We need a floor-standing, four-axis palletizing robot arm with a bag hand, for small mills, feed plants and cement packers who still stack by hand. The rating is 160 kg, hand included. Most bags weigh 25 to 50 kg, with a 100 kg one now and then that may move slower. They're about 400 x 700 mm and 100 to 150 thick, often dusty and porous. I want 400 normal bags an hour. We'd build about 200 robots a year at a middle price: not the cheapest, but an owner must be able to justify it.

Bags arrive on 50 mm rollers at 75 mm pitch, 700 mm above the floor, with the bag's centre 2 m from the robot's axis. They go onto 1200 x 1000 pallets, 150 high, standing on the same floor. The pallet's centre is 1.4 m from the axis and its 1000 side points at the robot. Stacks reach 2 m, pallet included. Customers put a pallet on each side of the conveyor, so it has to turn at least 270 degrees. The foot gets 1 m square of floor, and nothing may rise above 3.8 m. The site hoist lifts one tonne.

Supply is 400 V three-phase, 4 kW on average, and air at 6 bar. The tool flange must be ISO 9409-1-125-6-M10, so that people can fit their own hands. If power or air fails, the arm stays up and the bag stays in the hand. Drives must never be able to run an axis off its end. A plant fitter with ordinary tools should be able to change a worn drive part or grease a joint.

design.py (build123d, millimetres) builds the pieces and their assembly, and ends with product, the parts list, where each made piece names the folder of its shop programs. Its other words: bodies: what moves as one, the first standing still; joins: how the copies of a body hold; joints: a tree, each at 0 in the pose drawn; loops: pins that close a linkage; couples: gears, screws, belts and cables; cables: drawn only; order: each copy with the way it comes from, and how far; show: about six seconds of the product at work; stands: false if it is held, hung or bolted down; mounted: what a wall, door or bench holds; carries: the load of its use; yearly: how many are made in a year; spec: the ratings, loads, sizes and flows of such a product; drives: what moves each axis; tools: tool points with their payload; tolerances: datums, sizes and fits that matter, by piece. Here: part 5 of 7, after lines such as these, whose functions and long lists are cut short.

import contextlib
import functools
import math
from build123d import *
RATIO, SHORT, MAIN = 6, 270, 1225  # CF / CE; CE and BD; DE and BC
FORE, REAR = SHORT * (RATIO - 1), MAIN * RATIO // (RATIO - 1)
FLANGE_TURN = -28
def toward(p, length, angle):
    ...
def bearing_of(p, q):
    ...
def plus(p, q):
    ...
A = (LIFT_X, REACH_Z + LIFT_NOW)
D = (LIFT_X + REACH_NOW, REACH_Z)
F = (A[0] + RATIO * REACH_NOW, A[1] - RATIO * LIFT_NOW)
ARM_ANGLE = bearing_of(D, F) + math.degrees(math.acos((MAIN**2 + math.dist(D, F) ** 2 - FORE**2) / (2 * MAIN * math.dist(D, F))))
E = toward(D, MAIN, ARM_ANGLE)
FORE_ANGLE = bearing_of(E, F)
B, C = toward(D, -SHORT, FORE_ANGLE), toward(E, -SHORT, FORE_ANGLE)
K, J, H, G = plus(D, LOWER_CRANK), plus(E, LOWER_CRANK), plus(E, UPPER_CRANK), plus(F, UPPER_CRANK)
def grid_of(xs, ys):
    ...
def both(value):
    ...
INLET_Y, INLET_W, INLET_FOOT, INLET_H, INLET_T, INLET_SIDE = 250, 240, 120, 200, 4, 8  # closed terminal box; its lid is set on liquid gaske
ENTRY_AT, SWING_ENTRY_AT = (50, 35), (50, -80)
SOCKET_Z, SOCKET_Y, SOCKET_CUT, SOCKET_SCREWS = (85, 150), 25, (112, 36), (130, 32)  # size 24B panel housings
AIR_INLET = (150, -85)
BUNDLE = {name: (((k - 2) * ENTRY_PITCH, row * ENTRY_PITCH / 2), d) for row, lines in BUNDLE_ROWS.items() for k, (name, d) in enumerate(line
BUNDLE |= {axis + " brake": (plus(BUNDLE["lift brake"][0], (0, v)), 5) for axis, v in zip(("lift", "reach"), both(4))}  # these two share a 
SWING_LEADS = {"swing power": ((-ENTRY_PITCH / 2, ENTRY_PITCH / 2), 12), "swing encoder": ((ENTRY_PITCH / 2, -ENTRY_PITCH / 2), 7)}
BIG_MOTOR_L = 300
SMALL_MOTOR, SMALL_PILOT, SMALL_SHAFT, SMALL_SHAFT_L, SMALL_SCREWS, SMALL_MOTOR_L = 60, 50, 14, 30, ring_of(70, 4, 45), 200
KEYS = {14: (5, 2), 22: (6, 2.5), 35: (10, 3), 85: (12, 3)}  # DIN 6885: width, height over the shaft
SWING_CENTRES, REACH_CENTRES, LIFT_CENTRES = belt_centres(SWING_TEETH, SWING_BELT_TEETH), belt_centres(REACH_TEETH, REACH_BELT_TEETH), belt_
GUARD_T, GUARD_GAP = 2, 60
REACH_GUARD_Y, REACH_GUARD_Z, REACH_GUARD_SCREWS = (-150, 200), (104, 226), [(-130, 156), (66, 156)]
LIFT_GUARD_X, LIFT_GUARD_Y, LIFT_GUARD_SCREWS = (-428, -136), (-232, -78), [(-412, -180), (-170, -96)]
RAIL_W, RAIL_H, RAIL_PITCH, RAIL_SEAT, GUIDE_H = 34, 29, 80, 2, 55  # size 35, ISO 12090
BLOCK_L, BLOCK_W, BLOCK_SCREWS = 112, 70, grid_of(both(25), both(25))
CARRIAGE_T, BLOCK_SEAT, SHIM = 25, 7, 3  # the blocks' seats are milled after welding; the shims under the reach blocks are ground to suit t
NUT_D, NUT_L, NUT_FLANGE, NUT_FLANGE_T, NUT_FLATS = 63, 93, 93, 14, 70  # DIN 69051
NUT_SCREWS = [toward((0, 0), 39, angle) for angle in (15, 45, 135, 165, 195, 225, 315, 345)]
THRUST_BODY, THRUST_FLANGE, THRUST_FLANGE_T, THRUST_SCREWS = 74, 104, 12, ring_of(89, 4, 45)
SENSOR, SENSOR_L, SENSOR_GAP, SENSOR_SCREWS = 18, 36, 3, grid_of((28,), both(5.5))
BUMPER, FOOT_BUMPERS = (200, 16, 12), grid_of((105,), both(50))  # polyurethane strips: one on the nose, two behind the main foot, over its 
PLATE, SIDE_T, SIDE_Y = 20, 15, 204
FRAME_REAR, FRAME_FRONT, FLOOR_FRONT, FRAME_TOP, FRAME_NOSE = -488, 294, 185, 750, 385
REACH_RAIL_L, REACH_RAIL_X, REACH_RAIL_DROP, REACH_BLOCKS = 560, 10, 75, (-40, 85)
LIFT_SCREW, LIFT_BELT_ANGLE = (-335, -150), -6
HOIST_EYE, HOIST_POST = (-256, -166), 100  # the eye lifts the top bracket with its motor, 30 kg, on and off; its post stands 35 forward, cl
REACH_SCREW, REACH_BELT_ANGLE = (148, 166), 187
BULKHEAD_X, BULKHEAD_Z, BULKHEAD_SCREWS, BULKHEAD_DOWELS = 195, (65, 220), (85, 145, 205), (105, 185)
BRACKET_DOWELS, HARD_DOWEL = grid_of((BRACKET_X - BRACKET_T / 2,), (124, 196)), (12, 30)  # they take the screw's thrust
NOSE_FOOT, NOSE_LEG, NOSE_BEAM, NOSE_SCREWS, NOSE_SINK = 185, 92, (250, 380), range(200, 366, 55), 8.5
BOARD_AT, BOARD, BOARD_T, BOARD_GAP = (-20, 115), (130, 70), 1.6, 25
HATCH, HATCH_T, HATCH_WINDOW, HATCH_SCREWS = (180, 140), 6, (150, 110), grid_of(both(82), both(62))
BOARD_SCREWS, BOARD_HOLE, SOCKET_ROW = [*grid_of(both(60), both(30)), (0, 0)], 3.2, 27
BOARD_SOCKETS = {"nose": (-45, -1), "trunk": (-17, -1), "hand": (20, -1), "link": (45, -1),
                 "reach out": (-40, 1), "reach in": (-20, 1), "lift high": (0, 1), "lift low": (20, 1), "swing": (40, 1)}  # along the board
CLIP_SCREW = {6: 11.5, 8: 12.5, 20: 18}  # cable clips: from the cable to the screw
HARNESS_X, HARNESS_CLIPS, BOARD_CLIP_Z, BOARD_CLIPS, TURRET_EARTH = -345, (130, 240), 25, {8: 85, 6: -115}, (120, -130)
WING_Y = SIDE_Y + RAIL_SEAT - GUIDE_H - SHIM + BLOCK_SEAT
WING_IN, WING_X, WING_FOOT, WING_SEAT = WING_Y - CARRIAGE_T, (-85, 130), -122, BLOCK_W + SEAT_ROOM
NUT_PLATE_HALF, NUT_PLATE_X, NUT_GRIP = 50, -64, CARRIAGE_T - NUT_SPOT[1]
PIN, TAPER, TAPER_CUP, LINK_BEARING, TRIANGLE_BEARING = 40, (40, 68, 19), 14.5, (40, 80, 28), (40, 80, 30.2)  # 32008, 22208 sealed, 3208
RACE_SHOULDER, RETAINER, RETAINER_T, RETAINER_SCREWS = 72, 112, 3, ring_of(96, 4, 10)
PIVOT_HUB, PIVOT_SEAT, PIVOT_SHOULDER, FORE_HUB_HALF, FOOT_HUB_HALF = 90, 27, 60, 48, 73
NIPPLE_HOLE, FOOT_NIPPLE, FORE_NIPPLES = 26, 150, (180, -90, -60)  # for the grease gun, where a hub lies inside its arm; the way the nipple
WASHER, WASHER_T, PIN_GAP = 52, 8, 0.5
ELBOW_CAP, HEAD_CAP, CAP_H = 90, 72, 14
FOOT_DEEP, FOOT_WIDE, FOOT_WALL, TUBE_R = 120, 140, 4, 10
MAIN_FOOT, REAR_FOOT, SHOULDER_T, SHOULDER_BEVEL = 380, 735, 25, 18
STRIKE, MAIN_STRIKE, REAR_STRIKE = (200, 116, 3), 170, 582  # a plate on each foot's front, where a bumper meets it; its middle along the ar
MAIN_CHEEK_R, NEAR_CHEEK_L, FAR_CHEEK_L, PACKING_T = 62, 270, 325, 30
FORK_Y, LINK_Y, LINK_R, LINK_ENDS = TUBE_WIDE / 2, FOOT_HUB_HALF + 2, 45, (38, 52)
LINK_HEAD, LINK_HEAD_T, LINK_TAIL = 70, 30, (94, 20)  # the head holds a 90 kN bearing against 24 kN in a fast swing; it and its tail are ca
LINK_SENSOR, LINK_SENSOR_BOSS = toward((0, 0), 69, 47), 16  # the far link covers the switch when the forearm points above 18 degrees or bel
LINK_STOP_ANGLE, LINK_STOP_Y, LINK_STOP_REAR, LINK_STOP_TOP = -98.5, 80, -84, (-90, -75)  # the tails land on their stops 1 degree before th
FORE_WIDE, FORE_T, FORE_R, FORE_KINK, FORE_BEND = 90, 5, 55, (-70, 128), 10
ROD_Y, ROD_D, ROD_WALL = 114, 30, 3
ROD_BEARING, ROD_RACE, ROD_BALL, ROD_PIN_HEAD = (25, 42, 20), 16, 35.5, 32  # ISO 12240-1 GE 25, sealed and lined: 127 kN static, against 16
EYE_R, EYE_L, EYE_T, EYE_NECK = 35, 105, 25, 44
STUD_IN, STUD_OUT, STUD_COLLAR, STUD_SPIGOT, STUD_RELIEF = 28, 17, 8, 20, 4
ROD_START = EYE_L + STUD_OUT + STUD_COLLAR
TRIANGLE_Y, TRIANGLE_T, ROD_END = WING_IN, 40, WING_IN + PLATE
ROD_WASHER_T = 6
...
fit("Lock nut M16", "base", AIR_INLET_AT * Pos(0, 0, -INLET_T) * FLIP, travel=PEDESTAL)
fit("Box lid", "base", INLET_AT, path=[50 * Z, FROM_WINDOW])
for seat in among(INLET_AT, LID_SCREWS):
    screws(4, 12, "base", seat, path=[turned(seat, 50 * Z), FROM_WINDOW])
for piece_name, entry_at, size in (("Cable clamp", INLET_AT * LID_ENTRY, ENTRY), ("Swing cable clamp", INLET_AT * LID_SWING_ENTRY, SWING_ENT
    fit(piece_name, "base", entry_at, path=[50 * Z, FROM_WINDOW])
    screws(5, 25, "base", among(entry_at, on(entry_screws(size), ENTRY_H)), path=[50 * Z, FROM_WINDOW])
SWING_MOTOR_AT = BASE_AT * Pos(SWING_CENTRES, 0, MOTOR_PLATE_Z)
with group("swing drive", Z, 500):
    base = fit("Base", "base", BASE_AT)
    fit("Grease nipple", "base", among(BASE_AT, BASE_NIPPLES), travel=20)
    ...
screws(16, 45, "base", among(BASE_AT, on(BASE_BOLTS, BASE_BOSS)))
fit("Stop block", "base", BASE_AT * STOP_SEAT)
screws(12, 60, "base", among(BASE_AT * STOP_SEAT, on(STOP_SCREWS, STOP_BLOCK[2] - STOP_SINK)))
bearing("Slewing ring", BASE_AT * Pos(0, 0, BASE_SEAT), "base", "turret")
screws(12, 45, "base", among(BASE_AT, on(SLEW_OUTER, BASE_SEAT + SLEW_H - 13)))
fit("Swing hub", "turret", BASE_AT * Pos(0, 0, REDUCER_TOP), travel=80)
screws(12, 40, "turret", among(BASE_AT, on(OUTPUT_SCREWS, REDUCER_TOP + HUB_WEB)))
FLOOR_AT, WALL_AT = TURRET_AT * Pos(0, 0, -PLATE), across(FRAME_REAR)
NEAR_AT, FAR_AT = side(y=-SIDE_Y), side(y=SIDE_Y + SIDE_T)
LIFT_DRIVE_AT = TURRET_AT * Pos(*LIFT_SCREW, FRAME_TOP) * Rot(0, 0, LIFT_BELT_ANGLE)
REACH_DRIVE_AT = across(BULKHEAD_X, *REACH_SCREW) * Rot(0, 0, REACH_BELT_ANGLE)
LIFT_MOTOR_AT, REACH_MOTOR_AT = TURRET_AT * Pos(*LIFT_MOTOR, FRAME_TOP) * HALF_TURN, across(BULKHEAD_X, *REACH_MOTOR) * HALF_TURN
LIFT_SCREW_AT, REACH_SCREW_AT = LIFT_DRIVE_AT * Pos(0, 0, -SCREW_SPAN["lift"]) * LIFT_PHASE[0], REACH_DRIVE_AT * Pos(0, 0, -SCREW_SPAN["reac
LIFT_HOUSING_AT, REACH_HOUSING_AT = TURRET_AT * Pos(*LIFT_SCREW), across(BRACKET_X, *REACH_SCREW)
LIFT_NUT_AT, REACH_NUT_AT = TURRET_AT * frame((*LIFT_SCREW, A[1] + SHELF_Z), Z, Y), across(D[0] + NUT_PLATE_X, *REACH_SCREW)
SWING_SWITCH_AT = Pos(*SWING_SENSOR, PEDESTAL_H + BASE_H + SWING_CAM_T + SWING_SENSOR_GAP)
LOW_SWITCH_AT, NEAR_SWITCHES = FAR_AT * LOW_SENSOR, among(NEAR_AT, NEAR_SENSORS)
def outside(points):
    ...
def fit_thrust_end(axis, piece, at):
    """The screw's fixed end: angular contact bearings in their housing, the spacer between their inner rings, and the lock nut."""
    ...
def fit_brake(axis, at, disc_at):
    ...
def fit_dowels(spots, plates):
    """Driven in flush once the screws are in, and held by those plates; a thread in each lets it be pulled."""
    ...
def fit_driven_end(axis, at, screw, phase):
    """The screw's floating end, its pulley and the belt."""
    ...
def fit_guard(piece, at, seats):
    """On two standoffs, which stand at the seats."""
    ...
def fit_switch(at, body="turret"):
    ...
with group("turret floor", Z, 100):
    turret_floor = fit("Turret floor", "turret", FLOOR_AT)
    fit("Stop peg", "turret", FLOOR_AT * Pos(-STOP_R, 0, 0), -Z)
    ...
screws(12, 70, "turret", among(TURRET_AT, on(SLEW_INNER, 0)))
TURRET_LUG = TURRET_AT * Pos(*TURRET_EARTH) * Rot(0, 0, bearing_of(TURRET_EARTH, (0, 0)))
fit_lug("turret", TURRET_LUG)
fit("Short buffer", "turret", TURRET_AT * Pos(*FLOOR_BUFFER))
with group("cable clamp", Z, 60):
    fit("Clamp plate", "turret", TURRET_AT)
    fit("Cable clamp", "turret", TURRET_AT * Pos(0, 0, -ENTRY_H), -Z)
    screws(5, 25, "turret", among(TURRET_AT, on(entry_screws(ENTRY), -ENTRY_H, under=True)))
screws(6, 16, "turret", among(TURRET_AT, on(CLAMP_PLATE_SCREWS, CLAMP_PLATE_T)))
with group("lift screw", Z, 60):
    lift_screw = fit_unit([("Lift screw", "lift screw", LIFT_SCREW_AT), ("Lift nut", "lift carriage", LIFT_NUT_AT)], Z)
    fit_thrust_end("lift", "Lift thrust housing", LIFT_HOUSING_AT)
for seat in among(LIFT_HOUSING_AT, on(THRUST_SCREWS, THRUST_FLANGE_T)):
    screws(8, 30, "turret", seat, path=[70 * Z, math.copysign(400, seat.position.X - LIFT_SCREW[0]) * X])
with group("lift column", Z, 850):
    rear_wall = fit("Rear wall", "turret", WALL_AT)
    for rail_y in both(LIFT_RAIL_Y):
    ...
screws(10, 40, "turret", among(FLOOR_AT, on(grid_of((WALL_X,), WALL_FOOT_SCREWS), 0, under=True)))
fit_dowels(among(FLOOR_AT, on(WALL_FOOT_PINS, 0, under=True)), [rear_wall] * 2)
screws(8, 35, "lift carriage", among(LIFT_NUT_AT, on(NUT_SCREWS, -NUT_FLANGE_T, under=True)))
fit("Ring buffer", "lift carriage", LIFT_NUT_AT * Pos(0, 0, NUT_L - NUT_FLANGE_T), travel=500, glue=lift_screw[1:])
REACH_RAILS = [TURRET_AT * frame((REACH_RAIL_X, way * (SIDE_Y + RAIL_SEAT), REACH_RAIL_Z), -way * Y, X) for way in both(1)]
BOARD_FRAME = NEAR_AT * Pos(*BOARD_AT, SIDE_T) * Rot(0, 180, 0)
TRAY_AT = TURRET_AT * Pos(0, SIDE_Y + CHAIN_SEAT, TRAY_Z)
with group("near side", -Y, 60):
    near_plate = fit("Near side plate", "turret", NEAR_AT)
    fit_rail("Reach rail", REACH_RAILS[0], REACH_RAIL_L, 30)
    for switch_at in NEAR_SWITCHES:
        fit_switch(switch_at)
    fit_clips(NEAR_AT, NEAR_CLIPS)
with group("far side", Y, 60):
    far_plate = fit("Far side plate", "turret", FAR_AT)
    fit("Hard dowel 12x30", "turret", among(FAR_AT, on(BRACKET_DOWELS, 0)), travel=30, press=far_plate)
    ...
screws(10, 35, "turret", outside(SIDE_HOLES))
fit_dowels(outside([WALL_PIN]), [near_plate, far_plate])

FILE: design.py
with group("junction board", -Y, 60):
    fit("Board hatch", "turret", BOARD_FRAME * Pos(0, 0, -HATCH_T))
    fit("Board standoff", "turret", among(BOARD_FRAME, on(BOARD_SCREWS, 0)))
    fit("Junction board", "turret", BOARD_FRAME * Pos(0, 0, BOARD_GAP))
    screws(3, 6, "turret", among(BOARD_FRAME, on(BOARD_SCREWS, BOARD_GAP + BOARD_T)), "Button screw")
screws(6, 16, "turret", among(BOARD_FRAME, on(HATCH_SCREWS, -HATCH_T, under=True)))

CROSS_AT = TURRET_AT * Pos(D[0], 0, D[1] + WING_FOOT - PLATE)
with group("reach carriage", X, 650):
    cross_plate = fit("Cross plate", "reach carriage", CROSS_AT)
    fit("Near wing", "reach carriage", side(D, -WING_IN), Y, weld=cross_plate)
    fit("Far wing", "reach carriage", side(D, WING_Y), Y, weld=cross_plate)
    fit("Reach nut plate", "reach carriage", REACH_NUT_AT * Pos(0, 0, NUT_GRIP) * Rot(0, 180, 0), -Y, weld=cross_plate)
    fit("Link stop", "reach carriage", [side(D, -LINK_STOP_Y), side(D, LINK_STOP_Y + CARRIAGE_T)], Y, weld=cross_plate)
    for rail_at, shim_y, way in zip(REACH_RAILS, (BLOCK_SEAT - WING_Y, WING_Y - BLOCK_SEAT + SHIM), (Z, -Z)):
        fit("Guide shim", "reach carriage", side(D, shim_y), way)
        blocks = [rail_at * Pos(D[0] + x - REACH_RAIL_X, 0, 0) for x in REACH_BLOCKS]
        fit("Reach guide block", "reach carriage", blocks, -Z)
        seats = [spot for block in blocks for spot in among(block, on(BLOCK_SCREWS, GUIDE_H + SHIM + CARRIAGE_T - BLOCK_SEAT))]
        screws(8, 30, "reach carriage", seats, path=[turned(rail_at, 90 * Z), 250 * Z])
    reach_screw = fit_unit([("Reach screw", "reach screw", REACH_SCREW_AT), ("Reach nut", "reach carriage", REACH_NUT_AT)], -X, 320)
    screws(8, 35, "reach carriage", among(REACH_NUT_AT, on(NUT_SCREWS, -NUT_FLANGE_T, under=True)))
    fit_thrust_end("reach", "Thrust housing", REACH_HOUSING_AT)
    fit("Long buffer", "reach carriage", among(CROSS_AT, CROSS_BUFFERS), travel=20)
for seat in among(REACH_HOUSING_AT, on(THRUST_SCREWS, THRUST_FLANGE_T)):
    screws(8, 25, "turret", seat, path=[150 * X, 400 * Y])

REACH_BRAKE_AT = across(BULKHEAD_X, *REACH_SCREW) * REACH_BRAKE_TURN
with group("bulkhead", X, 400):
    bulkhead = fit("Bulkhead", "turret", across(BULKHEAD_X))
    reach_motor = fit_motor("reach rotor", "turret", REACH_MOTOR_AT, REACH_DRIVE_AT * Pos(REACH_CENTRES, 0, 0) * REACH_PHASE[1], PLATE, -1)
    fit_brake("reach", REACH_BRAKE_AT, REACH_DRIVE_AT * REACH_PHASE[0])
screws(10, 30, "turret", outside(BULKHEAD_HOLES))
fit_dowels(outside(BULKHEAD_PINS), [bulkhead] * 4)
reach_pulley, reach_belt = fit_driven_end("reach", REACH_DRIVE_AT, reach_screw[0], REACH_PHASE[0])
fit_guard("Reach guard", TURRET_AT * frame((BULKHEAD_X + PLATE + GUARD_GAP + GUARD_T, 0, REACH_GUARD_Z[0]), -X, Z), among(across(BULKHEAD_X), on(REACH_GUARD_SCREWS, PLATE)))

TOP_AT, BRAKE_AT = TURRET_AT * Pos(0, 0, FRAME_TOP), TURRET_AT * Pos(*LIFT_SCREW, FRAME_TOP)
with group("top bracket", Z, 400):
    top_bracket = fit("Top bracket", "turret", TOP_AT)
    lift_motor = fit_motor("lift rotor", "turret", LIFT_MOTOR_AT, LIFT_DRIVE_AT * Pos(LIFT_CENTRES, 0, 0) * LIFT_PHASE[1], PLATE)
    fit_brake("lift", BRAKE_AT, LIFT_DRIVE_AT * LIFT_PHASE[0])
    fit("Eye post", "turret", TOP_AT * Pos(*HOIST_EYE, PLATE))
screws(8, 35, "turret", among(TOP_AT, on(TOP_HOLES, PLATE)))
fit_dowels(among(TOP_AT, on(TOP_PINS, PLATE)), [top_bracket] * 2)
lift_pulley, lift_belt = fit_driven_end("lift", LIFT_DRIVE_AT, lift_screw[0], LIFT_PHASE[0])
fit_guard("Lift guard", TOP_AT * Pos(LIFT_GUARD_X[0], LIFT_GUARD_Y[1], PLATE + GUARD_GAP + GUARD_T) * FLIP, among(TOP_AT, on(LIFT_GUARD_SCREWS, PLATE)))
fit("Eye bolt", "turret", TOP_AT * Pos(*HOIST_EYE, PLATE + HOIST_POST), travel=30)

# ---------------------------------------------------------------- arms and levelling rods
MAIN_AT, REAR_AT, FORE_AT = side(D, 0, ARM_ANGLE), side(A, 0, ARM_ANGLE), side(E, 0, FORE_ANGLE)
LOWER_ROD_AT, UPPER_ROD_AT = side(K, ROD_Y, ARM_ANGLE), side(H, ROD_Y, FORE_ANGLE)
UP_ARM = turned(MAIN_AT, X)


def fit_hub(piece, body, at, welded_to):
    """Its grease nipple looks along x."""
    hub = fit(piece, body, at, travel=160, weld=welded_to)
    fit("Grease nipple", body, at * HUB_NIPPLE, travel=30)
    return hub


def fill_hub(hub, at, half, body, pin_body, spacers=("Short spacer", "Short spacer")):
    """Two taper rollers back to back, packed with grease, the sleeve that sets them, their seals, and the spacers that the lips run on."""
    for second, (face, spacer) in enumerate(zip((at, at * FLIP), spacers)):
        seat = face * Pos(0, 0, half - PIVOT_SEAT)
        if second:
            fit("Foot sleeve" if half == FOOT_HUB_HALF else "Forearm sleeve", pin_body, face, travel=2 * half)
        bearing("Taper bearing", seat, body, pin_body, press=hub)
        fit("Pivot seal", body, seat * Pos(0, 0, TAPER[2] + 0.5), press=hub)
        fit(spacer, pin_body, seat * Pos(0, 0, TAPER[2]))


def fit_pin(piece, body, p, near, length):
    """A pin from the far side; near: how far its near end washer lies from the arm's middle."""
    return fit(piece, body, side(p, PIN_GAP - near) * FLIP, travel=length + 5)


def close_pin(body, at, piece="End washer", path=None):
    """at: the face that the washer bears on, or the floor of a cap's spigot."""
    if piece == "End washer":
        fit(piece, body, at, travel=20, path=path)
        screws(10, 30, body, at * Pos(0, 0, WASHER_T), "Countersunk screw")
    else:
        fit(piece, body, at * Pos(0, 0, WASHER_T), travel=20)
        screws(10, 45, body, at * Pos(0, 0, WASHER_T + CAP_H), "Countersunk screw")


def pin_ends(p, near, far):
    return side(p, -near), side(p, far) * FLIP


def weld_arm(name, body, at, foot_l, tube_l, strike):
    """Foot, shoulder, tube and crotch block in a row: gives foot, tube and block."""
    foot = fit(name + " foot", body, at)
    fit("Strike plate", body, at * frame((strike, -FOOT_DEEP / 2, 0), -Y, X), weld=foot)
    shoulder = fit("Shoulder", body, at * frame((foot_l, 0, 0), X, Y), weld=foot)
    tube = fit(name + " tube", body, at * Pos(foot_l + SHOULDER_T, 0, 0), X, weld=shoulder)
    return foot, tube, fit(name + " crotch", body, at * frame((foot_l + SHOULDER_T + tube_l, 0, 0), X, Y), weld=tube)


def build_rod(name, body, at, centres, pin_bodies, spacers):
    """A tube with a welded stud, a lock nut and an eye at each end."""
    tube = fit(name, body, at * frame((ROD_START, 0, 0), X))
    for end, pin_body, spacer in zip((at, at * Pos(centres, 0, 0) * HALF_TURN), pin_bodies, spacers):
        fit("Rod stud", body, end * frame((EYE_L + STUD_OUT, 0, 0), -X), weld=tube)
        fit("Lock nut M16", body, end * frame((EYE_L + 8, 0, 0), -X, Y))
        eye = fit("Rod eye", body, end * Pos(0, 0, -EYE_T / 2), -X)
        bearing("Rod bearing", end, body, pin_body, press=eye)
        fit("Bore circlip", body, end * Pos(0, 0, ROD_RACE / 2), snap=eye)
        fit(spacer, pin_body, end * Pos(0, 0, -ROD_BEARING[2] / 2) * FLIP if spacer == "Rod spacer" else end * Pos(0, 0, ROD_BEARING[2] / 2))


def close_rod_pin(body, at):
    fit("Rod washer", body, at, travel=25)
    screws(8, 25, body, at * Pos(0, 0, ROD_WASHER_T), "Countersunk screw")


with group("lower rod", UP_ARM, 500):
    build_rod("Lower rod", "lower rod", LOWER_ROD_AT, MAIN, ("reach carriage", "triangle"), ("Rod spacer", "Rod spacer"))
fit("Rod pin", "reach carriage", side(K, ROD_IN) * FLIP, -Z)
fit("Rod pin", "triangle", side(J, ROD_IN) * FLIP, -Z)
close_rod_pin("reach carriage", side(K, ROD_END) * FLIP)

with group("rear arm", (X + Z).normalized(), 900):
    rear_foot, _, rear_crotch = weld_arm("Rear", "rear arm", REAR_AT, REAR_FOOT, REAR_TUBE_L, REAR_STRIKE)
    fit("Rear cheek", "rear arm", [side(C, -FORK_Y, ARM_ANGLE), side(C, FORK_Y, ARM_ANGLE) * FLIP], weld=rear_crotch)
    rear_hubs = [fit_hub("Foot hub", "rear arm", side(p, 0, ARM_ANGLE + way), rear_foot) for p, way in ((A, FOOT_NIPPLE), (B, 90))]
    fill_hub(rear_hubs[0], side(A), FOOT_HUB_HALF, "rear arm", "lift carriage")
    fill_hub(rear_hubs[1], side(B), FOOT_HUB_HALF, "rear arm", "short links")
    fit_pin("Foot pin", "short links", B, FOOT_END, 2 * FOOT_END)
    for link_name, link_at in (("near link", side(B, -LINK_Y, FORE_ANGLE)), ("far link", side(B, LINK_Y, FORE_ANGLE) * FLIP)):
        with group(link_name, turned(link_at, Z), 40):
            link = fit("Short link", "short links", link_at)
            bearing("Link bearing", link_at * Pos(SHORT, 0, 0), "short links", "reach carriage", -Z, press=link)
            fit("Link spacer", "reach carriage", link_at * Pos(SHORT, 0, LINK_BEARING[2]))
        close_pin("short links", link_at * Pos(0, 0, PLATE - WASHER_T))
fit_pin("Foot pin", "lift carriage", A, FOOT_END, 330)
close_pin("lift carriage", side(A, FOOT_END) * FLIP)
close_pin("lift carriage", side(A, -FOOT_END), path=[-10 * Y, 100 * X, 100 * Z, -400 * Y])

with group("main arm", UP_ARM, 300):
    main_foot, main_tube, main_crotch = weld_arm("Main", "main arm", MAIN_AT, MAIN_FOOT, MAIN_TUBE_L, MAIN_STRIKE)
    fit("Near cheek", "main arm", side(E, -FORK_Y, ARM_ANGLE), weld=main_crotch)
    packing = fit("Packing", "main arm", MAIN_AT * Pos(MAIN - FAR_CHEEK_L, 0, -FORK_Y - PACKING_T / 2), -Z, weld=main_tube + main_crotch)
    fit("Far cheek", "main arm", side(E, FORK_Y + PACKING_T, ARM_ANGLE) * FLIP, weld=packing)
    fill_hub(fit_hub("Foot hub", "main arm", side(D, 0, ARM_ANGLE + FOOT_NIPPLE), main_foot), side(D), FOOT_HUB_HALF, "main arm", "reach carriage")
    fit("Bumper", "main arm", [MAIN_AT * frame((x, FOOT_DEEP / 2, z), Y, X) for x, z in FOOT_BUMPERS], glue=main_foot)
fit_pin("Reach pin", "reach carriage", D, WING_END, 370)
for pin_end in pin_ends(D, WING_END, WING_END):
    close_pin("reach carriage", pin_end)
LINK_SWITCH_AT = side(plus(D, LINK_SENSOR), LINK_Y + LINK_HEAD_T + SENSOR_GAP) * FLIP
fit("Link switch", "reach carriage", LINK_SWITCH_AT, travel=120)
fit("Eye nut", "reach carriage", side(plus(D, LINK_SENSOR), WING_Y) * FLIP, travel=80)
fit("Eye nut", "reach carriage", side(plus(D, LINK_SENSOR), WING_IN), path=[-23 * Y, 500 * Z])

with group("forearm", UP_ARM, 300):
    far_web = fit("Forearm side", "forearm", FORE_AT * Pos(0, 0, -FORE_WIDE / 2))
    strips = fit("Forearm bottom", "forearm", FORE_AT * frame((-SHORT, -FORE_R, 0), Y, X), -Z, weld=far_web)
    back = bearing_of(*FORE_BACK)
    strips += fit("Forearm top", "forearm", FORE_AT * Pos(*FORE_BACK[0]) * Rot(0, 0, back) * frame((0, 0, 0), Y, X), -Z, weld=far_web)
    webs = far_web + fit("Forearm side", "forearm", FORE_AT * Pos(0, 0, FORE_INNER / 2), weld=strips)
    fore_hubs = [fit_hub("Forearm hub", "forearm", side(p, 0, FORE_ANGLE + way), webs) for p, way in zip((C, E, F), FORE_NIPPLES)]
    fill_hub(fore_hubs[0], side(C), FORE_HUB_HALF, "forearm", "rear arm")
    fill_hub(fore_hubs[1], side(E), FORE_HUB_HALF, "forearm", "main arm", ("Short spacer", "Long spacer"))
    fill_hub(fore_hubs[2], side(F), FORE_HUB_HALF, "forearm", "wrist")
fit_pin("Fork pin", "rear arm", C, FORK_END, 2 * FORK_END + 10)
for pin_end in pin_ends(C, FORK_END, FORK_END):
    close_pin("rear arm", pin_end, "Head cap")
fit_pin("Elbow pin", "main arm", E, FORK_END, FORK_END + ELBOW_END)
close_pin("main arm", side(E, -FORK_END), "Elbow cap")
fit("Long spacer", "main arm", side(E, FORK_Y + PACKING_T + PLATE) * FLIP, travel=80)
with group("triangle", Y, 60):
    triangle = fit("Triangle", "triangle", side(E, TRIANGLE_Y + TRIANGLE_T))
    bearing("Triangle bearing", side(E, ELBOW_END), "triangle", "main arm", -Z, press=triangle)
    fit("Bearing retainer", "triangle", side(E, ELBOW_END + RETAINER_T), -Z)
    screws(6, 16, "triangle", among(side(E, ELBOW_END + RETAINER_T), on(RETAINER_SCREWS, 0, under=True)))
close_pin("main arm", side(E, ELBOW_END) * FLIP)
close_rod_pin("triangle", side(J, ROD_END) * FLIP)

# ---------------------------------------------------------------- wrist
WRIST_AT = side(F)
UNIT_AT = TURRET_AT * Pos(F[0] + HAND_X, 0, F[1] + WRIST_BOTTOM)
HAND_MOTOR_AT = TURRET_AT * Pos(F[0] + HAND_MOTOR_X, 0, F[1] + WRIST_FLOOR) * FLIP
PINION_AT, WHEEL_WASHER_AT = HAND_MOTOR_AT * Pos(0, 0, SMALL_SHAFT_L - GEAR_W), UNIT_AT * Pos(0, 0, GEAR_Z + GEAR_W - WHEEL_RECESS)
MAST_AT = TURRET_AT * Pos(F[0] + WRIST_WEB + MAST_FOOT_T + MAST / 2, 0, F[1])

MAST_FOOT_AT = across(F[0] + WRIST_WEB, 0, F[1])
REGULATOR_AT = MAST_AT * frame((MAST / 2 + REGULATOR_PAD[2], 0, REGULATOR_Z), X, Y)
with group("wrist", X, 150):
    fit("Wrist bracket", "wrist", WRIST_AT)
    with group("hand motor", Z, 260):
        hand_motor = fit_unit([("Hand motor", "wrist", HAND_MOTOR_AT), ("Hand motor rotor", "hand rotor", HAND_MOTOR_AT)], Z)
        pinion = fit("Pinion", "hand rotor", PINION_AT)
        fit("Pinion set screw", "hand rotor", PINION_AT * frame((SMALL_SHAFT / 2 + KEYS[SMALL_SHAFT][1] + PINION_SCREW[1], 0, -PINION_HUB_L / 2), X), travel=15)
    screws(5, 16, "wrist", among(HAND_MOTOR_AT, on(SMALL_SCREWS, -SMALL_FLANGE_T, under=True)))
    with group("hand reducer", -Z, 40):
        hand_unit = fit_unit([("Hand reducer housing", "wrist", UNIT_AT), ("Hand reducer output", "hand", UNIT_AT * Rot(0, 0, FLANGE_TURN)), ("Hand reducer input", "hand input", UNIT_AT)], -Z)
        gear_wheel = fit("Gear wheel", "hand input", UNIT_AT * Pos(0, 0, GEAR_Z))
        fit("Wheel washer", "hand input", WHEEL_WASHER_AT, travel=20)
        screws(WHEEL_SCREW, 12, "hand input", WHEEL_WASHER_AT * Pos(0, 0, WHEEL_WASHER[1]), "Countersunk screw")
    screws(8, 30, "wrist", among(UNIT_AT, on(UNIT_SCREWS, -UNIT_FLANGE_T, under=True)))
    COLLAR_AT = UNIT_AT * Pos(0, 0, COLLAR_Z) * HALF_TURN
    with group("hand stop", -Z, 70):
        hand_stop = fit("Hand stop", "wrist", COLLAR_AT, clamp=hand_unit[:1])
        fit("Hard dowel 12x30", "wrist", COLLAR_AT * Pos(*HAND_STOP_PIN, HARD_DOWEL[1] / 2) * FLIP, press=hand_stop)
        screws(8, 40, "wrist", COLLAR_AT * COLLAR_SEATS[0])
        fit("Stop nut M8", "wrist", COLLAR_AT * COLLAR_SEATS[1] * Rot(0, 0, 30), travel=20)
    with group("tool flange", -Z, 60):
        tool_flange = fit("Tool flange", "hand", FLANGE_AT)
        fit("Diamond pin", "hand", FLANGE_AT * Pos(*UNIT_DOWEL, TOOL_FLANGE_T), press=tool_flange)
        fit("Hard dowel 12x30", "hand", FLANGE_AT * Pos(*HAND_STOP_PIN), press=tool_flange)
        fit("Dowel 10x24", "hand", FLANGE_AT * Pos(*TOOL_DOWEL, -10), -Z, press=tool_flange)
    screws(8, 20, "hand", among(FLANGE_AT, on(UNIT_OUT_SCREWS, TOOL_RECESS_H, under=True)), "Countersunk screw")
    with group("mast", Z, 200):
        mast = fit("Mast", "wrist", MAST_AT * frame((0, 0, MAST_FROM), X, Z))
        fit("Mast foot", "wrist", MAST_FOOT_AT, -Z, weld=mast)
        fit("Regulator pad", "wrist", REGULATOR_AT * Pos(0, 0, -REGULATOR_PAD[2]), weld=mast)
        fit("Grommet", "wrist", MAST_AT * frame((MAST / 2, 0, MAST_EXIT), X), snap=mast)
    screws(6, 16, "wrist", among(MAST_FOOT_AT, on(MAST_SCREWS, MAST_FOOT_T)))
    fit("Mast plug", "wrist", MAST_AT * Pos(0, 0, MAST_TO), press=mast)
    fit("Regulator", "wrist", REGULATOR_AT)
    screws(4, 8, "wrist", among(REGULATOR_AT, on(REGULATOR_SCREWS, 3)))
fit_pin("Fork pin", "wrist", F, FORK_END, 2 * FORK_END + 10)
for pin_end in pin_ends(F, FORK_END, FORK_END):
    close_pin("wrist", pin_end)
with group("upper rod", Z, 200):
    build_rod("Upper rod", "upper rod", UPPER_ROD_AT, FORE, ("triangle", "wrist"), ("Rod spacer", "Wrist rod spacer"))
fit("Rod pin", "triangle", side(H, ROD_IN) * FLIP, -Z)
close_rod_pin("triangle", side(H, ROD_END) * FLIP)
fit("Wrist rod pin", "wrist", side(G, ROD_OUT), -Z, 200)
close_rod_pin("wrist", side(G, -WRIST_HALF))

# ---------------------------------------------------------------- hand
HAND_SIDES = {"near": HAND_AT, "far": HAND_AT * HALF_TURN}
END_PLATES = [at * frame((HAND_HALF_L, 0, 0), X, Y) for at in HAND_SIDES.values()]
VALVES = [at * Pos(way * VALVE_Y, VALVE_Z, HAND_T) for at, way in zip(END_PLATES, both(1))]
CYLINDERS = {name: at * frame((LEVER_X, 0, CYLINDER_Z), -Y, X) for name, at in HAND_SIDES.items()}
SHAFTS = {name: at * frame((0, -SHAFT_Y, SHAFT_Z), X, Z) for name, at in HAND_SIDES.items()}
EYE_ARM_AT = HAND_AT * Pos(HAND_HALF_L + HAND_T / 2, -sum(EYE_ARM_SCREWS) / 2, END_POST)
PHOTO_EYE_AT = EYE_ARM_AT * Pos(EYE_ARM_L - 15, 0, EYE_ARM_T)
GUIDE_AT = HAND_AT * Pos(0, 0, GUIDE_Z - GUIDE_T) * Rot(0, 0, 90)
PRESSES = [at * Pos(PRESS_X, PRESS_Y, PRESS_Z) for at in HAND_SIDES.values()]
PRESSURE_SWITCH_AT, CHECK_VALVE_AT = among(HAND_AT, on(about(MANIFOLD_AT, (PRESSURE_PORT, CHECK_PORT)), MANIFOLD_H))
HAND_SWITCH_AT = HAND_AT * SWITCH_POST_SEAT * Pos(0, 0, SWITCH_POST[2])


def in_toggle(comb, p, angle=0):
    """A frame at p in the middle plane of a comb's toggle: x outward, y up."""
    return HAND_SIDES[comb] * frame((LEVER_X, -p[0], p[1]), -X, -Y) * Rot(0, 0, angle)


def fit_bolt(body, at, length):
    """A shoulder screw from +z, and its nut."""
    fit(f"Shoulder screw {length}", body, at * Pos(0, 0, length / 2), travel=length + SHOULDER_THREAD + 3)
    fit("Stop nut M10", body, at * Pos(0, 0, -length / 2) * FLIP, travel=20)


def fit_toggle(comb):
    """Crank, cylinder, links and lever: gives the cylinder's two parts and the lever's hub."""
    side_at, pivot_at = HAND_SIDES[comb], in_toggle(comb, CRANK_PIVOT)
    with group(comb + " crank block", -Z, 60):
        fit("Crank block", "hand", pivot_at)
        with group(comb + " crank", -Z, 60):
            crank = fit("Crank", comb + " crank", pivot_at * Pos(0, 0, -LEVER_T / 2))
            fit("Lever bush", comb + " crank", among(pivot_at, on(CRANK_PINS, -LEVER_T / 2)), press=crank)
        fit_bolt("hand", pivot_at * FLIP, CRANK_BLOCK[1])
    screws(8, 25, "hand", [pivot_at * frame((x, CRANK_DROP + HAND_T, z), Y) for x, z in CRANK_SCREWS])
    blocks = [side_at * frame((x + way * HAND_T / 2, 0, CYLINDER_Z), -way * X, -way * Y) for x, way in zip(TRUNNION_X, both(1))]
    with group(comb + " cylinder", -Z, 120):
        cylinder = fit_unit([("Cylinder barrel", comb + " barrel", CYLINDERS[comb]), ("Cylinder rod", comb + " piston", CYLINDERS[comb])], -Z)
        fit("Flow control", comb + " barrel", [CYLINDERS[comb] * frame(port, -Y, X) for port in CYLINDER_PORTS], travel=20)
        for number, at in enumerate(blocks, 1):
            with group(f"{comb} trunnion {number}", turned(at, -Z), 30):
                block = fit("Trunnion block", "hand", at)
                fit("Trunnion bush", "hand", at * Pos(0, 0, HAND_T), press=block)
    screws(6, 80, "hand", [at * frame((y, -TRUNNION_FOOT, HAND_T / 2), -Y) for at in blocks for y in TRUNNION_SCREWS])
    fit("Clevis pin", comb + " piston", CYLINDERS[comb] * frame((CLEVIS_W / 2, 0, CLEVIS_AT), X, -Z), travel=35, snap=cylinder[1:])
    knee_at = in_toggle(comb, KNEE, TOGGLE_LEAN)
    fit("Toggle link", comb + " links", [at * Pos(0, 0, TOGGLE_SCREW / 2 - TOGGLE_T) for at in (knee_at, knee_at * FLIP)], X)
    fit_bolt(comb + " links", knee_at, TOGGLE_SCREW)
    with group(comb + " lever", turned(side_at, -Y), 80):
        hub = fit("Lever hub", comb + " comb", SHAFTS[comb] * Pos(0, 0, LEVER_X))
        lever_at = SHAFTS[comb] * Pos(0, 0, LEVER_X - LEVER_T / 2) * Rot(0, 0, LEVER_LEAN)
        lever = fit("Lever", comb + " comb", lever_at, weld=hub)
        fit("Lever bush", comb + " comb", lever_at * Pos(LEVER_L, 0, 0), press=lever)
    fit_bolt(comb + " links", in_toggle(comb, LEVER_TIP), TOGGLE_SCREW)
    return cylinder, hub


def fit_hand_end(name, at, valve_at, press_at):
    """An end plate with its bushes, valve and press cylinder: gives that cylinder's two parts."""
    with group(name + " hand end", turned(at, Z), 70):
        plate = fit("End plate", "hand", at)
        fit("Comb bush", "hand", among(at, on(grid_of(both(SHAFT_Y), (SHAFT_Z,)), HAND_T)), press=plate)
        fit("Valve", "hand", valve_at)
        screws(4, 35, "hand", among(valve_at, on(grid_of(VALVE_SCREWS, (0,)), VALVE[2])))
        coils = among(valve_at, on(grid_of(both(VALVE_COIL), (0,)), VALVE[2]))
        fit("Valve plug", "hand", coils)
        screws(3, 35, "hand", [coil * Pos(0, VALVE_PLUG_SCREW, VALVE_PLUG_BODY) for coil in coils])
        cylinder = fit_unit([("Press cylinder", "hand", press_at), ("Press slide", "press", press_at)], turned(at, -Z))
        screws(6, 65, "hand", [press_at * frame((-PRESS_BODY[0] / 2, y, z), -X) for y, z in PRESS_SCREWS])
    screws(8, 30, "hand", among(at, on(grid_of(END_SCREWS, (-HAND_T / 2,)), HAND_T)))
    return cylinder


def fit_comb(comb, lever_hub):
    side_at, shaft_at, body = HAND_SIDES[comb], SHAFTS[comb], comb + " comb"
    shaft = fit("Comb shaft", body, shaft_at, travel=2 * SHAFT_HALF)
    fit("Spring pin", body, shaft_at * frame((0, 0, LEVER_X + 16), -X), press=shaft + lever_hub)
    for way in both(1):
        fit("Shim ring", body, shaft_at * frame((0, 0, way * (COMB_ARM_X - SHIM_RING[2])), way * Z), travel=30)
        arm_at = side_at * frame((way * COMB_ARM_MID + COMB_ARM_T / 2, -SHAFT_Y, SHAFT_Z), -X, -Y)
        arm = fit("Comb arm", body, arm_at, -way * Z, 30)
        fit("Spring pin", body, arm_at * frame((0, 0, COMB_ARM_T / 2), -Y), press=shaft + arm)


def fit_fingers(comb):
    side_at, body = HAND_SIDES[comb], comb + " comb"
    with group(comb + " fingers", -Z, 200):
        low_bar = fit("Comb bar", body, side_at * Pos(0, -COMB_Y, COMB_BAR_Z[1]))
        fingers = fit("Finger", body, among(side_at, on(grid_of(FINGER_X, (-COMB_Y,)), COMB_BAR_Z[0] + COMB_BAR / 2)), -Z, 130, weld=low_bar)
        fit("Comb bar", body, side_at * Pos(0, -COMB_Y, COMB_BAR_Z[0]), weld=fingers)
    screws(8, 40, body, [side_at * frame((x, -COMB_Y - COMB_BAR / 2 - COMB_ARM_W, z), -Y) for x in both(COMB_ARM_MID) for z in COMB_BAR_Z])


fit("Hand adapter", "hand", HAND_AT, -Z)
screws(10, 25, "hand", among(FLANGE_AT, on(TOOL_SCREWS, -ADAPTER_T, under=True)), "Countersunk screw")
with group("hand", -Z, 120):
    hand_plate = fit("Hand plate", "hand", HAND_AT * Pos(0, 0, -HAND_T))
    fit("Dowel 10x24", "hand", among(HAND_AT, on(ADAPTER_DOWELS, -ADAPTER_T)), travel=20, press=hand_plate)
    fit("Dowel 6x16", "hand", [at * Pos(0, 0, -END_DOWEL[1] / 2) for at in among(HAND_AT, edge_places(HAND_HALF_L, END_DOWELS, -HAND_T / 2, along_x=False))], travel=20, press=hand_plate)
    fit("Switch post", "hand", HAND_AT * SWITCH_POST_SEAT)
    screws(4, 35, "hand", among(HAND_SWITCH_AT, on(SWITCH_POST_SCREWS, -SWITCH_POST_SINK)))
    fit_switch(HAND_SWITCH_AT, "hand")
    for piece_name, block_at in (("Air manifold", MANIFOLD_AT), ("Signal distributor", DISTRIBUTOR_AT)):
        fit(piece_name, "hand", HAND_AT * Pos(*block_at))
        screws(4, 35, "hand", among(HAND_AT, on(about(block_at, MANIFOLD_SCREWS), MANIFOLD_H)))
    fit("Pressure switch", "hand", PRESSURE_SWITCH_AT, travel=20)
    fit("Check valve", "hand", CHECK_VALVE_AT, travel=20)
    toggles = {comb: fit_toggle(comb) for comb in HAND_SIDES}
    presses = [fit_hand_end(*end) for end in zip(HAND_SIDES, END_PLATES, VALVES, PRESSES)]
    fit("Eye arm", "hand", EYE_ARM_AT)
    screws(5, 16, "hand", among(EYE_ARM_AT, on(EYE_ARM_HOLES, EYE_ARM_T)))
    fit("Photo-eye", "hand", PHOTO_EYE_AT)
    fit("Eye nut", "hand", PHOTO_EYE_AT * Pos(0, 0, -EYE_ARM_T) * FLIP)
    for comb in HAND_SIDES:
        fit_comb(comb, toggles[comb][1])
    bag_guide = fit("Bag guide", "press", GUIDE_AT, -Z, 200)
    screws(6, 12, "press", among(GUIDE_AT, on(GUIDE_HOLES, 0, under=True)), "Button screw")
    fit("Guide pad", "press", GUIDE_AT * Pos(0, 0, -GUIDE_PAD[2]), -Z, 200, glue=bag_guide)
    for comb in HAND_SIDES:
        fit_fingers(comb)
for seat in among(HAND_AT, on(ADAPTER_SCREWS, ADAPTER_T)):
    screws(10, 25, "hand", seat, path=[50 * Z, math.copysign(400, seat.position.Y) * Y])

# ---------------------------------------------------------------- energy chain, harness clips and ties, panels and covers
TOW_AT = TURRET_AT * frame((D[0], WING_Y - CHAIN_SEAT, TOW_Z), X, -Z)
fit("Tow angle", "reach carriage", TOW_AT, Y, 100)
screws(5, 10, "reach carriage", among(TOW_AT, TOW_HOLES), "Thread lock screw")
CHAIN_ENDS = {"turret": TRAY_AT * TRAY_SEAT, "reach carriage": TOW_AT * TOW_SEAT}
step(put=[place("Energy chain", "reach carriage", side(CHAIN_BEND, CHAIN_Y)), *[place("Chain end", *end) for end in CHAIN_ENDS.items()]], path=[xyz(5 * Z), xyz(400 * X)])
for end_body, end_at in CHAIN_ENDS.items():
    screws(4, 10, end_body, among(end_at, on(CHAIN_SCREWS, CHAIN_END_FLOOR)), "Thread lock countersunk screw")

ARM_CLIPS = [("turret", TRAY_AT * TRAY_CLIP), ("reach carriage", side(D, WING_Y) * far_clip(*WING_CLIP)),
             *[("triangle", side(E, TRIANGLE_Y + TRIANGLE_T) * far_clip(*clip)) for clip in TRIANGLE_CLIPS], ("wrist", side(F, WRIST_HALF) * far_clip(*WRIST_CLIP))]
for clip_body, clip_at in ARM_CLIPS:
    fit(f"Cable clip {HARNESS}", clip_body, clip_at, travel=20)
    screws(5, 10, clip_body, clip_at * Pos(CLIP_SCREW[HARNESS], 0, CLIP_LEGS), "Thread lock screw")

LOWER_RUN, UPPER_RUN = (260, 1025), (300, 1110)  # where the harness is tied to each rod; it meets the upper one on its far side, and winds under it
LOWER_TIES = (LOWER_RUN[0], LOWER_RUN[0] + TIE_PAIR, 680, LOWER_RUN[1] - TIE_PAIR, LOWER_RUN[1])
FAR_TIES, UPPER_TIES, MAST_TIES = (UPPER_RUN[0], UPPER_RUN[0] + TIE_PAIR), (*range(450, 851, 200), UPPER_RUN[1] - TIE_PAIR, UPPER_RUN[1]), (190, 280, 370)
fit("Rod tie", "lower rod", [LOWER_ROD_AT * frame((x, 0, 0), X, -Y) for x in LOWER_TIES], in_place="tied", tie=["Lower rod-1"])
fit("Rod tie", "upper rod", [UPPER_ROD_AT * frame((x, 0, 0), X, way) for ties, way in ((FAR_TIES, Z), (UPPER_TIES, Y)) for x in ties], in_place="tied", tie=["Upper rod-1"])
fit("Mast tie", "wrist", [MAST_AT * Pos(0, 0, z) for z in MAST_TIES], in_place="tied", tie=mast)

NOSE_AT = across(FRAME_FRONT)
with group("nose", X, 150):
    nose_plate = fit("Nose plate", "turret", NOSE_AT)
    fit("Bumper", "turret", NOSE_AT * NOSE_BUMPER, glue=nose_plate)
    fit_switch(NOSE_AT * NOSE_SENSOR)
screws(8, 20, "turret", among(NOSE_AT, on(NOSE_HOLES, SIDE_T - NOSE_SINK)), path=[100 * X])
fit("Front panel", "turret", TURRET_AT * frame((PANEL_X, 0, PANEL_TOP), -X, -Z), -Z, 130)
screws(6, 12, "turret", among(across(PANEL_X), on(PANEL_SCREWS, 0)), "Button screw")
fit("Long standoff", "turret", among(WALL_AT, on(REAR_PANEL_SCREWS, 0, under=True)))
fit("Rear panel", "turret", TURRET_AT * frame((REAR_PANEL_X, 0, REAR_PANEL_TOP), X, -Z), -Z, 90)
screws(6, 12, "turret", among(across(REAR_PANEL_X), on(REAR_PANEL_SCREWS, 0, under=True)), "Button screw")
fit("Cover standoff", "turret", outside(COVER_SCREWS))
for piece_name, way in (("Near cover", 1), ("Far cover", -1)):
    with group(piece_name.lower(), -way * Y, 130):
        cover_at = side(y=-way * COVER_RIM)
        cover = fit(piece_name, "turret", cover_at)
        for (trim_name, span), cut in zip(TRIM_SPANS.items(), (0, COVER_CUT)):
            middle = on_slope(sum(span) / 2, COVER_GROW * (1 - cut / COVER_DEEP) - COVER_T / 2)
            fit(trim_name, "turret", cover_at * Pos(*middle, way * cut) * Rot(0, 0, COVER_SLOPE) * Rot(90 - way * (90 + COVER_DRAFT), 0, 0), -Z, 30, clamp=cover)
collars = [at * Pos(0, 0, COVER_GAP + COVER_T) for at in outside(COVER_SCREWS)]
fit("Cover collar", "turret", collars, travel=10)
screws(6, 12, "turret", [at * Pos(0, 0, COVER_COLLAR[4]) for at in collars], "Cover screw")

def copies(piece, shape):
    return [at * shape for at in PLACES[piece]]


# ================================================================ cables and hoses
# The cabinet, with four drives, the safety relay and its stop buttons, stands apart; its leads plug into the two panel connectors.
#   400 V 3-phase from the drives, lower connector, a 40 A module for each motor: swing, reach and lift 9 A rated, 24 A peak, 4 x 2.5 mm2; hand 1.5 A, 4 A peak, 4 x 0.75.
#   24 V 7 A from the brake relays, a module of its own in that connector: a pair in each motor cable, and a cable to the brake on each ball screw. The stop buttons make the
#   drives brake at their peak torque (IEC 60204-1 category 1: 45 degrees of swing within the load chart); then the torque goes off and all brakes drop. An overtravel switch
#   drops them at once as well. If the mains fail, the swing's brake alone takes 80 degrees. If the lift belt breaks, its drive loses the arm's weight, which never changes
#   sign, and drops the screw's brake.
#   5 V 0.2 A from each drive, upper connector: one screened cable to each absolute encoder.
#   24 V 2 A from the cabinet's supply, upper connector: the 20-core trunk to the junction board, fused there. It feeds the turret's seven overtravel switches, whose signals
#   go to the drives' limit inputs, and the 12-core arm cable to the distributor's M12 trunk socket. There each of nine M8 sockets has a core of its own: the hand's overtravel
#   switch, the pressure switch, each comb's switch, and the four valve coils. The robot moves only while the air is up and both combs are locked or meant to be open.
#   Earth: a core in each motor cable to the connector's frame, and a 10 mm2 wire from that frame to the box, and on past the slewing ring to the turret.
#   Air at 6 bar from the inlet, whose sleeve shuts it off, vents the robot and takes a padlock: regulator, set to 5 bar, manifold, one valve for both comb cylinders and one for
#   both press cylinders. The valves stay as they are without current; without air the toggles keep the combs shut, and the check valve in the press valve's supply keeps the
#   bag pressed until that valve's hand button is pushed.
#   The hand motor's two cables, the arm cable and the link switch's lead are PUR chain cables for a moving bend of five diameters, and the air line is polyurethane tube.
CABLES = []
LEAD, HOSE, EARTH = "black rubber", "#23262b plastic", "#9fb82c plastic"
SOCKET_BACK, LIFT_LANE = INLET_FOOT - INLET_T - 15, -277  # the lift's leads rise between its nut shelf and the reach slide's run-out


def cable(d, finish, *stops):
    """A cable through corners (body, point), each rounded to as much as fits, six diameters at most; a third item gives that corner's radius."""
    points = [Vector(stop[1]) for stop in stops]
    ways = [(q - p).normalized() for p, q in zip(points, points[1:])]
    bends = [0, *(math.tan(math.radians(a.get_angle(b)) / 2) for a, b in zip(ways, ways[1:])), 0]
    room = [0.95 * (q - p).length / max(a + b, 1e-6) for p, q, a, b in zip(points, points[1:], bends, bends[1:])]
    through = [[stops[0][0], xyz(points[0]), xyz(ways[0])]]
    for k in range(1, len(points) - 1):
        back = bends[k] * min(stops[k][2:] or (6 * d, room[k - 1], room[k]))
        ends = [[stops[k][0], xyz(points[k] + way * ahead), xyz(way)] for way, ahead in ((ways[k - 1], -back), (ways[k], back))[:1 + (back > 0.5)]]
        through += [end for end in ends if math.dist(end[1], through[-1][1]) > 0.01]
    CABLES.append({"d": d, "finish": finish, "through": through + [[stops[-1][0], xyz(points[-1]), xyz(ways[-1])]]})


def via(body, at, *points):
    return [(body, (at * Pos(p)).position) for p in points]


def in_turret(*points):
    return via("turret", TURRET_AT, *points)


def from_socket(name, socket):
    """From the back of a connector, 0 or 1, to under the line's hole in the lid's clamp."""
    (u, v), _ = BUNDLE[name]
    y, z = ENTRY_AT[1] + u, SOCKET_Z[socket] - v
    return via("base", INLET_AT, (SOCKET_BACK, y, z), (ENTRY_AT[0] - v, y, z))


def over_the_lid(entry, hole):
    return via("base", INLET_AT * entry, (*hole, 110))


def up_the_middle(name, start, level, *onward, finish=LEAD):
    """A cable through the lid's clamp, the pedestal, the swing reducer and the turret's clamp, to a height over the turret floor; the length between the clamps takes the twist."""
    (u, v), d = BUNDLE[name]
    cable(d, finish, *start, *over_the_lid(LID_ENTRY, (u, v)), *via("base", Pos(), (u, 2 * v, 520)), *in_turret((u / 2, v, -330), (u / 2, v, -90), (u, v, -45), (u, v, level)), *onward)


def from_lug(body, at, lead):
    return via(body, at, LUG_END, (LUG_END[0] + lead, 0, LUG_END[2]))


def through_clip(d, at, way):
    return via("turret", NEAR_AT * at, *[(0, way * y, d / 2 + CLIP_WALL) for y in both(25)])


def into_plug(body, at, plug, lead):
    return via(body, at, (plug[0], plug[1], plug[2] - lead), plug)


def terminal(name, lead):
    x, edge = BOARD_SOCKETS[name]
    return via("turret", BOARD_FRAME, *[(x, edge * (SOCKET_ROW + out), BOARD_GAP + 6) for out in (lead, 5)])


def from_switch(at, lead):
    return via("turret", at, (SENSOR_L, 0, SENSOR / 2), (SENSOR_L + lead, 0, SENSOR / 2))


def through_the_chain(out, across_):
    """The harness from the turret floor, up the far side plate and through the energy chain to the reach carriage; out, across_: this cable's place in the bundle."""
    lane, run, level = SIDE_Y - CLIP_WALL - HARNESS / 2 + across_, HARNESS_X - out, TRAY_Z + CLIP_WALL + HARNESS / 2 + out
    (x, z), y, r = CHAIN_BEND, CHAIN_Y + 1.5 * across_, CHAIN_R - math.copysign(CHAIN_ROOM[1] / 4, out)
    tail = CHAIN_END_LAP - CHAIN_END[0]
    return [*in_turret((-200 + out, lane, 40 - out), (run, lane, 40 - out)), (*in_turret((run, lane, level))[0], HARNESS_BEND + out),
            *in_turret(*[(TRAY_CLIP_X + u, CHAIN_Y + across_, level) for u in (-30, 0, 30)], (CHAIN_X + tail, y, z - r)),
            *[(*corner, r) for corner in via("reach carriage", TURRET_AT, (x + r, y, z - r), (x + r, y, z + r))], *via("reach carriage", TURRET_AT, (D[0] + tail, y, z + r))]


def past_clip(body, pivot, face, clip, *spots):
    """Points of the harness's middle line, that far before and after a clip."""
    p, heading = clip
    return via(body, side(pivot, face + CLIP_WALL + HARNESS / 2), *[(*toward(p, spot, heading), 0) for spot in spots])


ROD_LANE = ROD_D / 2 + 8.5
ARM_LINE = [  # the harness's middle line from the chain on, with a loop round each of K, J, H and G
    *via("reach carriage", TURRET_AT, (D[0] + CHAIN_END_LAP - CHAIN_END[0], CHAIN_Y, CHAIN_BEND[1] + CHAIN_R)),
    *past_clip("reach carriage", D, WING_Y, WING_CLIP, -45, 0, 145),
    *via("lower rod", LOWER_ROD_AT, *[(x, ROD_LANE, 0) for x in (LOWER_RUN[0] - 50, *LOWER_TIES, LOWER_RUN[1] + 40)]),
    *past_clip("triangle", E, TRIANGLE_Y + TRIANGLE_T, TRIANGLE_CLIPS[0], -135, 0, 45),
    *past_clip("triangle", E, TRIANGLE_Y + TRIANGLE_T, TRIANGLE_CLIPS[1], -45, 0, 30),
    *via("upper rod", UPPER_ROD_AT, (95, -85, -68), (165, -85, -52), *[(x, 0, -ROD_LANE) for x in (UPPER_RUN[0] - 45, *FAR_TIES, FAR_TIES[1] + 20)], (395, -23, -23)),
    *via("upper rod", UPPER_ROD_AT, *[(x, -ROD_LANE, 0) for x in (UPPER_TIES[0] - 20, *UPPER_TIES, UPPER_RUN[1] + 35)]),
    *past_clip("wrist", F, WRIST_HALF, WRIST_CLIP, -190, 0, 25, 50),
]


def along_the_arm(out, across_):
    """The harness from the turret floor to past the wrist's clip; out: to the left of its middle line, seen from the near side."""
    stops = through_the_chain(out, across_)
    lefts = [(q - p).cross(Y).normalized() for (_, p), (_, q) in zip(ARM_LINE, ARM_LINE[1:])]
    for (body, p), a, b in zip(ARM_LINE[1:], lefts, lefts[1:]):
        stops.append((body, p + (a + b) * out / (1 + a.dot(b)) + Y * across_, HARNESS_BEND + out * math.copysign(1, a.cross(b).Y)))
    return [*stops[:-1], stops[-1][:2]]


def up_the_mast(y, inside):
    """Up the mast's front, in a loop through the grommet, and down to a plug of the hand motor."""
    front = MAST / 2 + 5
    return via("wrist", MAST_AT, (front + 8, 75 + y, 70), (front, y, 150), (front, y, 385), (front + 58, y, 395), (front + 58, y, MAST_EXIT + 18), (front + 10, y, MAST_EXIT), (0, y, MAST_EXIT),
               (0, inside, 260), (0, inside, WRIST_FLOOR + SMALL_MOTOR_L + SMALL_PLUG_H))


def round_the_reducer(radius, height, *angles):
    """A slack turn round the hand's axis."""
    half = len(angles) // 2
    return [stop for k, angle in enumerate(angles) for stop in via("wrist" if k < half else "hand", HAND_AT, (*toward((0, 0), radius, angle), height))]


def port(block, number, lead):
    x, y = plus(block, (MANIFOLD_PORTS if block == MANIFOLD_AT else DISTRIBUTOR_PORTS)[number])
    return via("hand", HAND_AT, (x, y, MANIFOLD_H + MANIFOLD_PORT_H + lead), (x, y, MANIFOLD_H + MANIFOLD_PORT_H))


def in_box(*points):
    return via("base", INLET_AT, *points)


def in_hand(*points):
    return via("hand", HAND_AT, *points)


def under_the_lid(entry, hole, z):
    return via("base", INLET_AT * entry, (*hole, z - INLET_H - INLET_T))


POWER_PLUG, ENCODER_PLUG = motor_plugs(BIG_MOTOR_L)
for (hole, d), plug, socket_z in zip(SWING_LEADS.values(), (POWER_PLUG, ENCODER_PLUG), SOCKET_Z):
    cable(d, LEAD, *in_box((SOCKET_BACK, -22, socket_z), (62, -22, socket_z)), *under_the_lid(LID_SWING_ENTRY, hole, socket_z + 15), *over_the_lid(LID_SWING_ENTRY, hole),
          *into_plug("base", SWING_MOTOR_AT * HALF_TURN, plug, 130))
for lead_name, plug, socket_number, level in (("lift power", POWER_PLUG, 0, 52), ("lift encoder", ENCODER_PLUG, 1, 34)):
    corner = into_plug("turret", LIFT_MOTOR_AT, plug, 60)
    up_the_middle(lead_name, from_socket(lead_name, socket_number), level, *in_turret(*[(LIFT_LANE, corner[0][1].Y, z) for z in (level, 360)]), *corner)
up_the_middle("lift brake", from_socket("lift brake", 0), 26, *in_turret((LIFT_LANE, -122, 26), (LIFT_LANE, -122, 670)), *via("turret", BRAKE_AT, (BRAKE_LEAD[0] + 18, *BRAKE_LEAD[1:]), BRAKE_LEAD))
for lead_name, plug, socket_number, level, lead in (("reach power", POWER_PLUG, 0, 64, 125), ("reach encoder", ENCODER_PLUG, 1, 74, 45)):
    corner = into_plug("turret", REACH_MOTOR_AT, plug, lead)
    up_the_middle(lead_name, from_socket(lead_name, socket_number), level, *in_turret((corner[0][1].X, corner[0][1].Y, level)), *corner)
corner = via("turret", REACH_BRAKE_AT, (REACH_SCREW[1] - 26, *BRAKE_LEAD[1:]), BRAKE_LEAD)
up_the_middle("reach brake", from_socket("reach brake", 0), 26, *in_turret((-30, 50, 26)), *corner)
TRUNK_CLIP, HAND_CLIP = NEAR_CLIPS
up_the_middle("trunk", from_socket("trunk", 1), 34, *in_turret((170, -70, 28)), *via("turret", NEAR_AT * TRUNK_CLIP[1], (0, 85, 4 + CLIP_WALL)), *through_clip(*TRUNK_CLIP, -1)[1:],
              *terminal("trunk", BOARD_AT[1] - SOCKET_ROW - BOARD_CLIP_Z))
up_the_middle("hand power", from_socket("hand power", 0), 54, *along_the_arm(4, 4.5), *up_the_mast(4, 10))
up_the_middle("hand encoder", from_socket("hand encoder", 1), 36, *along_the_arm(-4, 4), *up_the_mast(-4, -10))
up_the_middle("air", [*in_box((INLET_FOOT - 22, AIR_INLET[1], AIR_INLET[0]), (76, AIR_INLET[1], AIR_INLET[0]), (76, -50, 40)), *under_the_lid(LID_ENTRY, BUNDLE["air"][0], 40)], 44,
              *along_the_arm(4, -4.5), *via("wrist", MAST_AT, (71, 70, 110), (71, 0, 110)), *via("wrist", REGULATOR_AT, REGULATOR_INLET), finish=HOSE)
cable(6, EARTH, *in_box((SOCKET_BACK, -24, 72), (66, -24, 68)), *from_lug("base", PEDESTAL_LUGS[0], 35)[::-1])
up_the_middle("earth", [*from_lug("base", PEDESTAL_LUGS[1], 35), *under_the_lid(LID_ENTRY, BUNDLE["earth"][0], 70)], 22, *in_turret((100, 0, 22), (98, -106, 16)),
              *from_lug("turret", TURRET_LUG, 0)[:1], finish=EARTH)
cable(6, LEAD, *terminal("hand", BOARD_AT[1] - SOCKET_ROW - BOARD_CLIP_Z)[::-1], *through_clip(*HAND_CLIP, -1)[:1], *via("turret", NEAR_AT * HAND_CLIP[1], (0, -50, 3 + CLIP_WALL)),
      *in_turret((-160, 120, 30)), *along_the_arm(-4, -4), *via("wrist", MAST_AT, (-5, 78, 30), (-15, 150, -15), (-55, 135, -75)),
      *round_the_reducer(125, 73, 60, 0, -60, -100), *via("hand", HAND_AT * Pos(*DISTRIBUTOR_AT), (0, -125, 73), (0, -125, TRUNK_SOCKET[2]), TRUNK_SOCKET))

rear_switch, front_switch, top_switch = NEAR_SWITCHES
cable(4, LEAD, *from_switch(LOW_SWITCH_AT, 178), *in_turret((-180, 150, 6), (-180, -175, 6), (-180, -180, 156)), *terminal("lift low", 21))
cable(4, LEAD, *from_switch(rear_switch, 9), *terminal("reach in", 33))
cable(4, LEAD, *from_switch(front_switch, 14), *terminal("reach out", 28))
cable(4, LEAD, *from_switch(top_switch, 78), *in_turret((-280, -195, 169)), *terminal("lift high", 27))
cable(4, LEAD, *via("turret", SWING_SWITCH_AT, (0, 0, SWING_SWITCH_L), (0, 0, 196)), *terminal("swing", 15))
cable(4, LEAD, *from_switch(NOSE_AT * NOSE_SENSOR, 62), *in_turret((285, -171, 200), (225, -180, 50)), *terminal("nose", 38))
cable(4, LEAD, *via("reach carriage", LINK_SWITCH_AT, (0, 0, SWING_SWITCH_L), (0, 0, SWING_SWITCH_L + 20)), *via("reach carriage", side(D, CHAIN_Y - 3), (-45, 25, 0), (-45, 75, 0)),
      *through_the_chain(0, 0)[::-1], *in_turret((-140, 150, 10), (-140, -150, 10), (-110, -180, 50)), *terminal("link", 38))

cable(8, HOSE, *via("wrist", REGULATOR_AT, REGULATOR_OUTLET, (-90, *REGULATOR_OUTLET[1:])), *via("wrist", HAND_AT, (70, -110, 81)), *round_the_reducer(105, 81, -110, -170, 130, 70, 10),
      *port(MANIFOLD_AT, 1, 49))
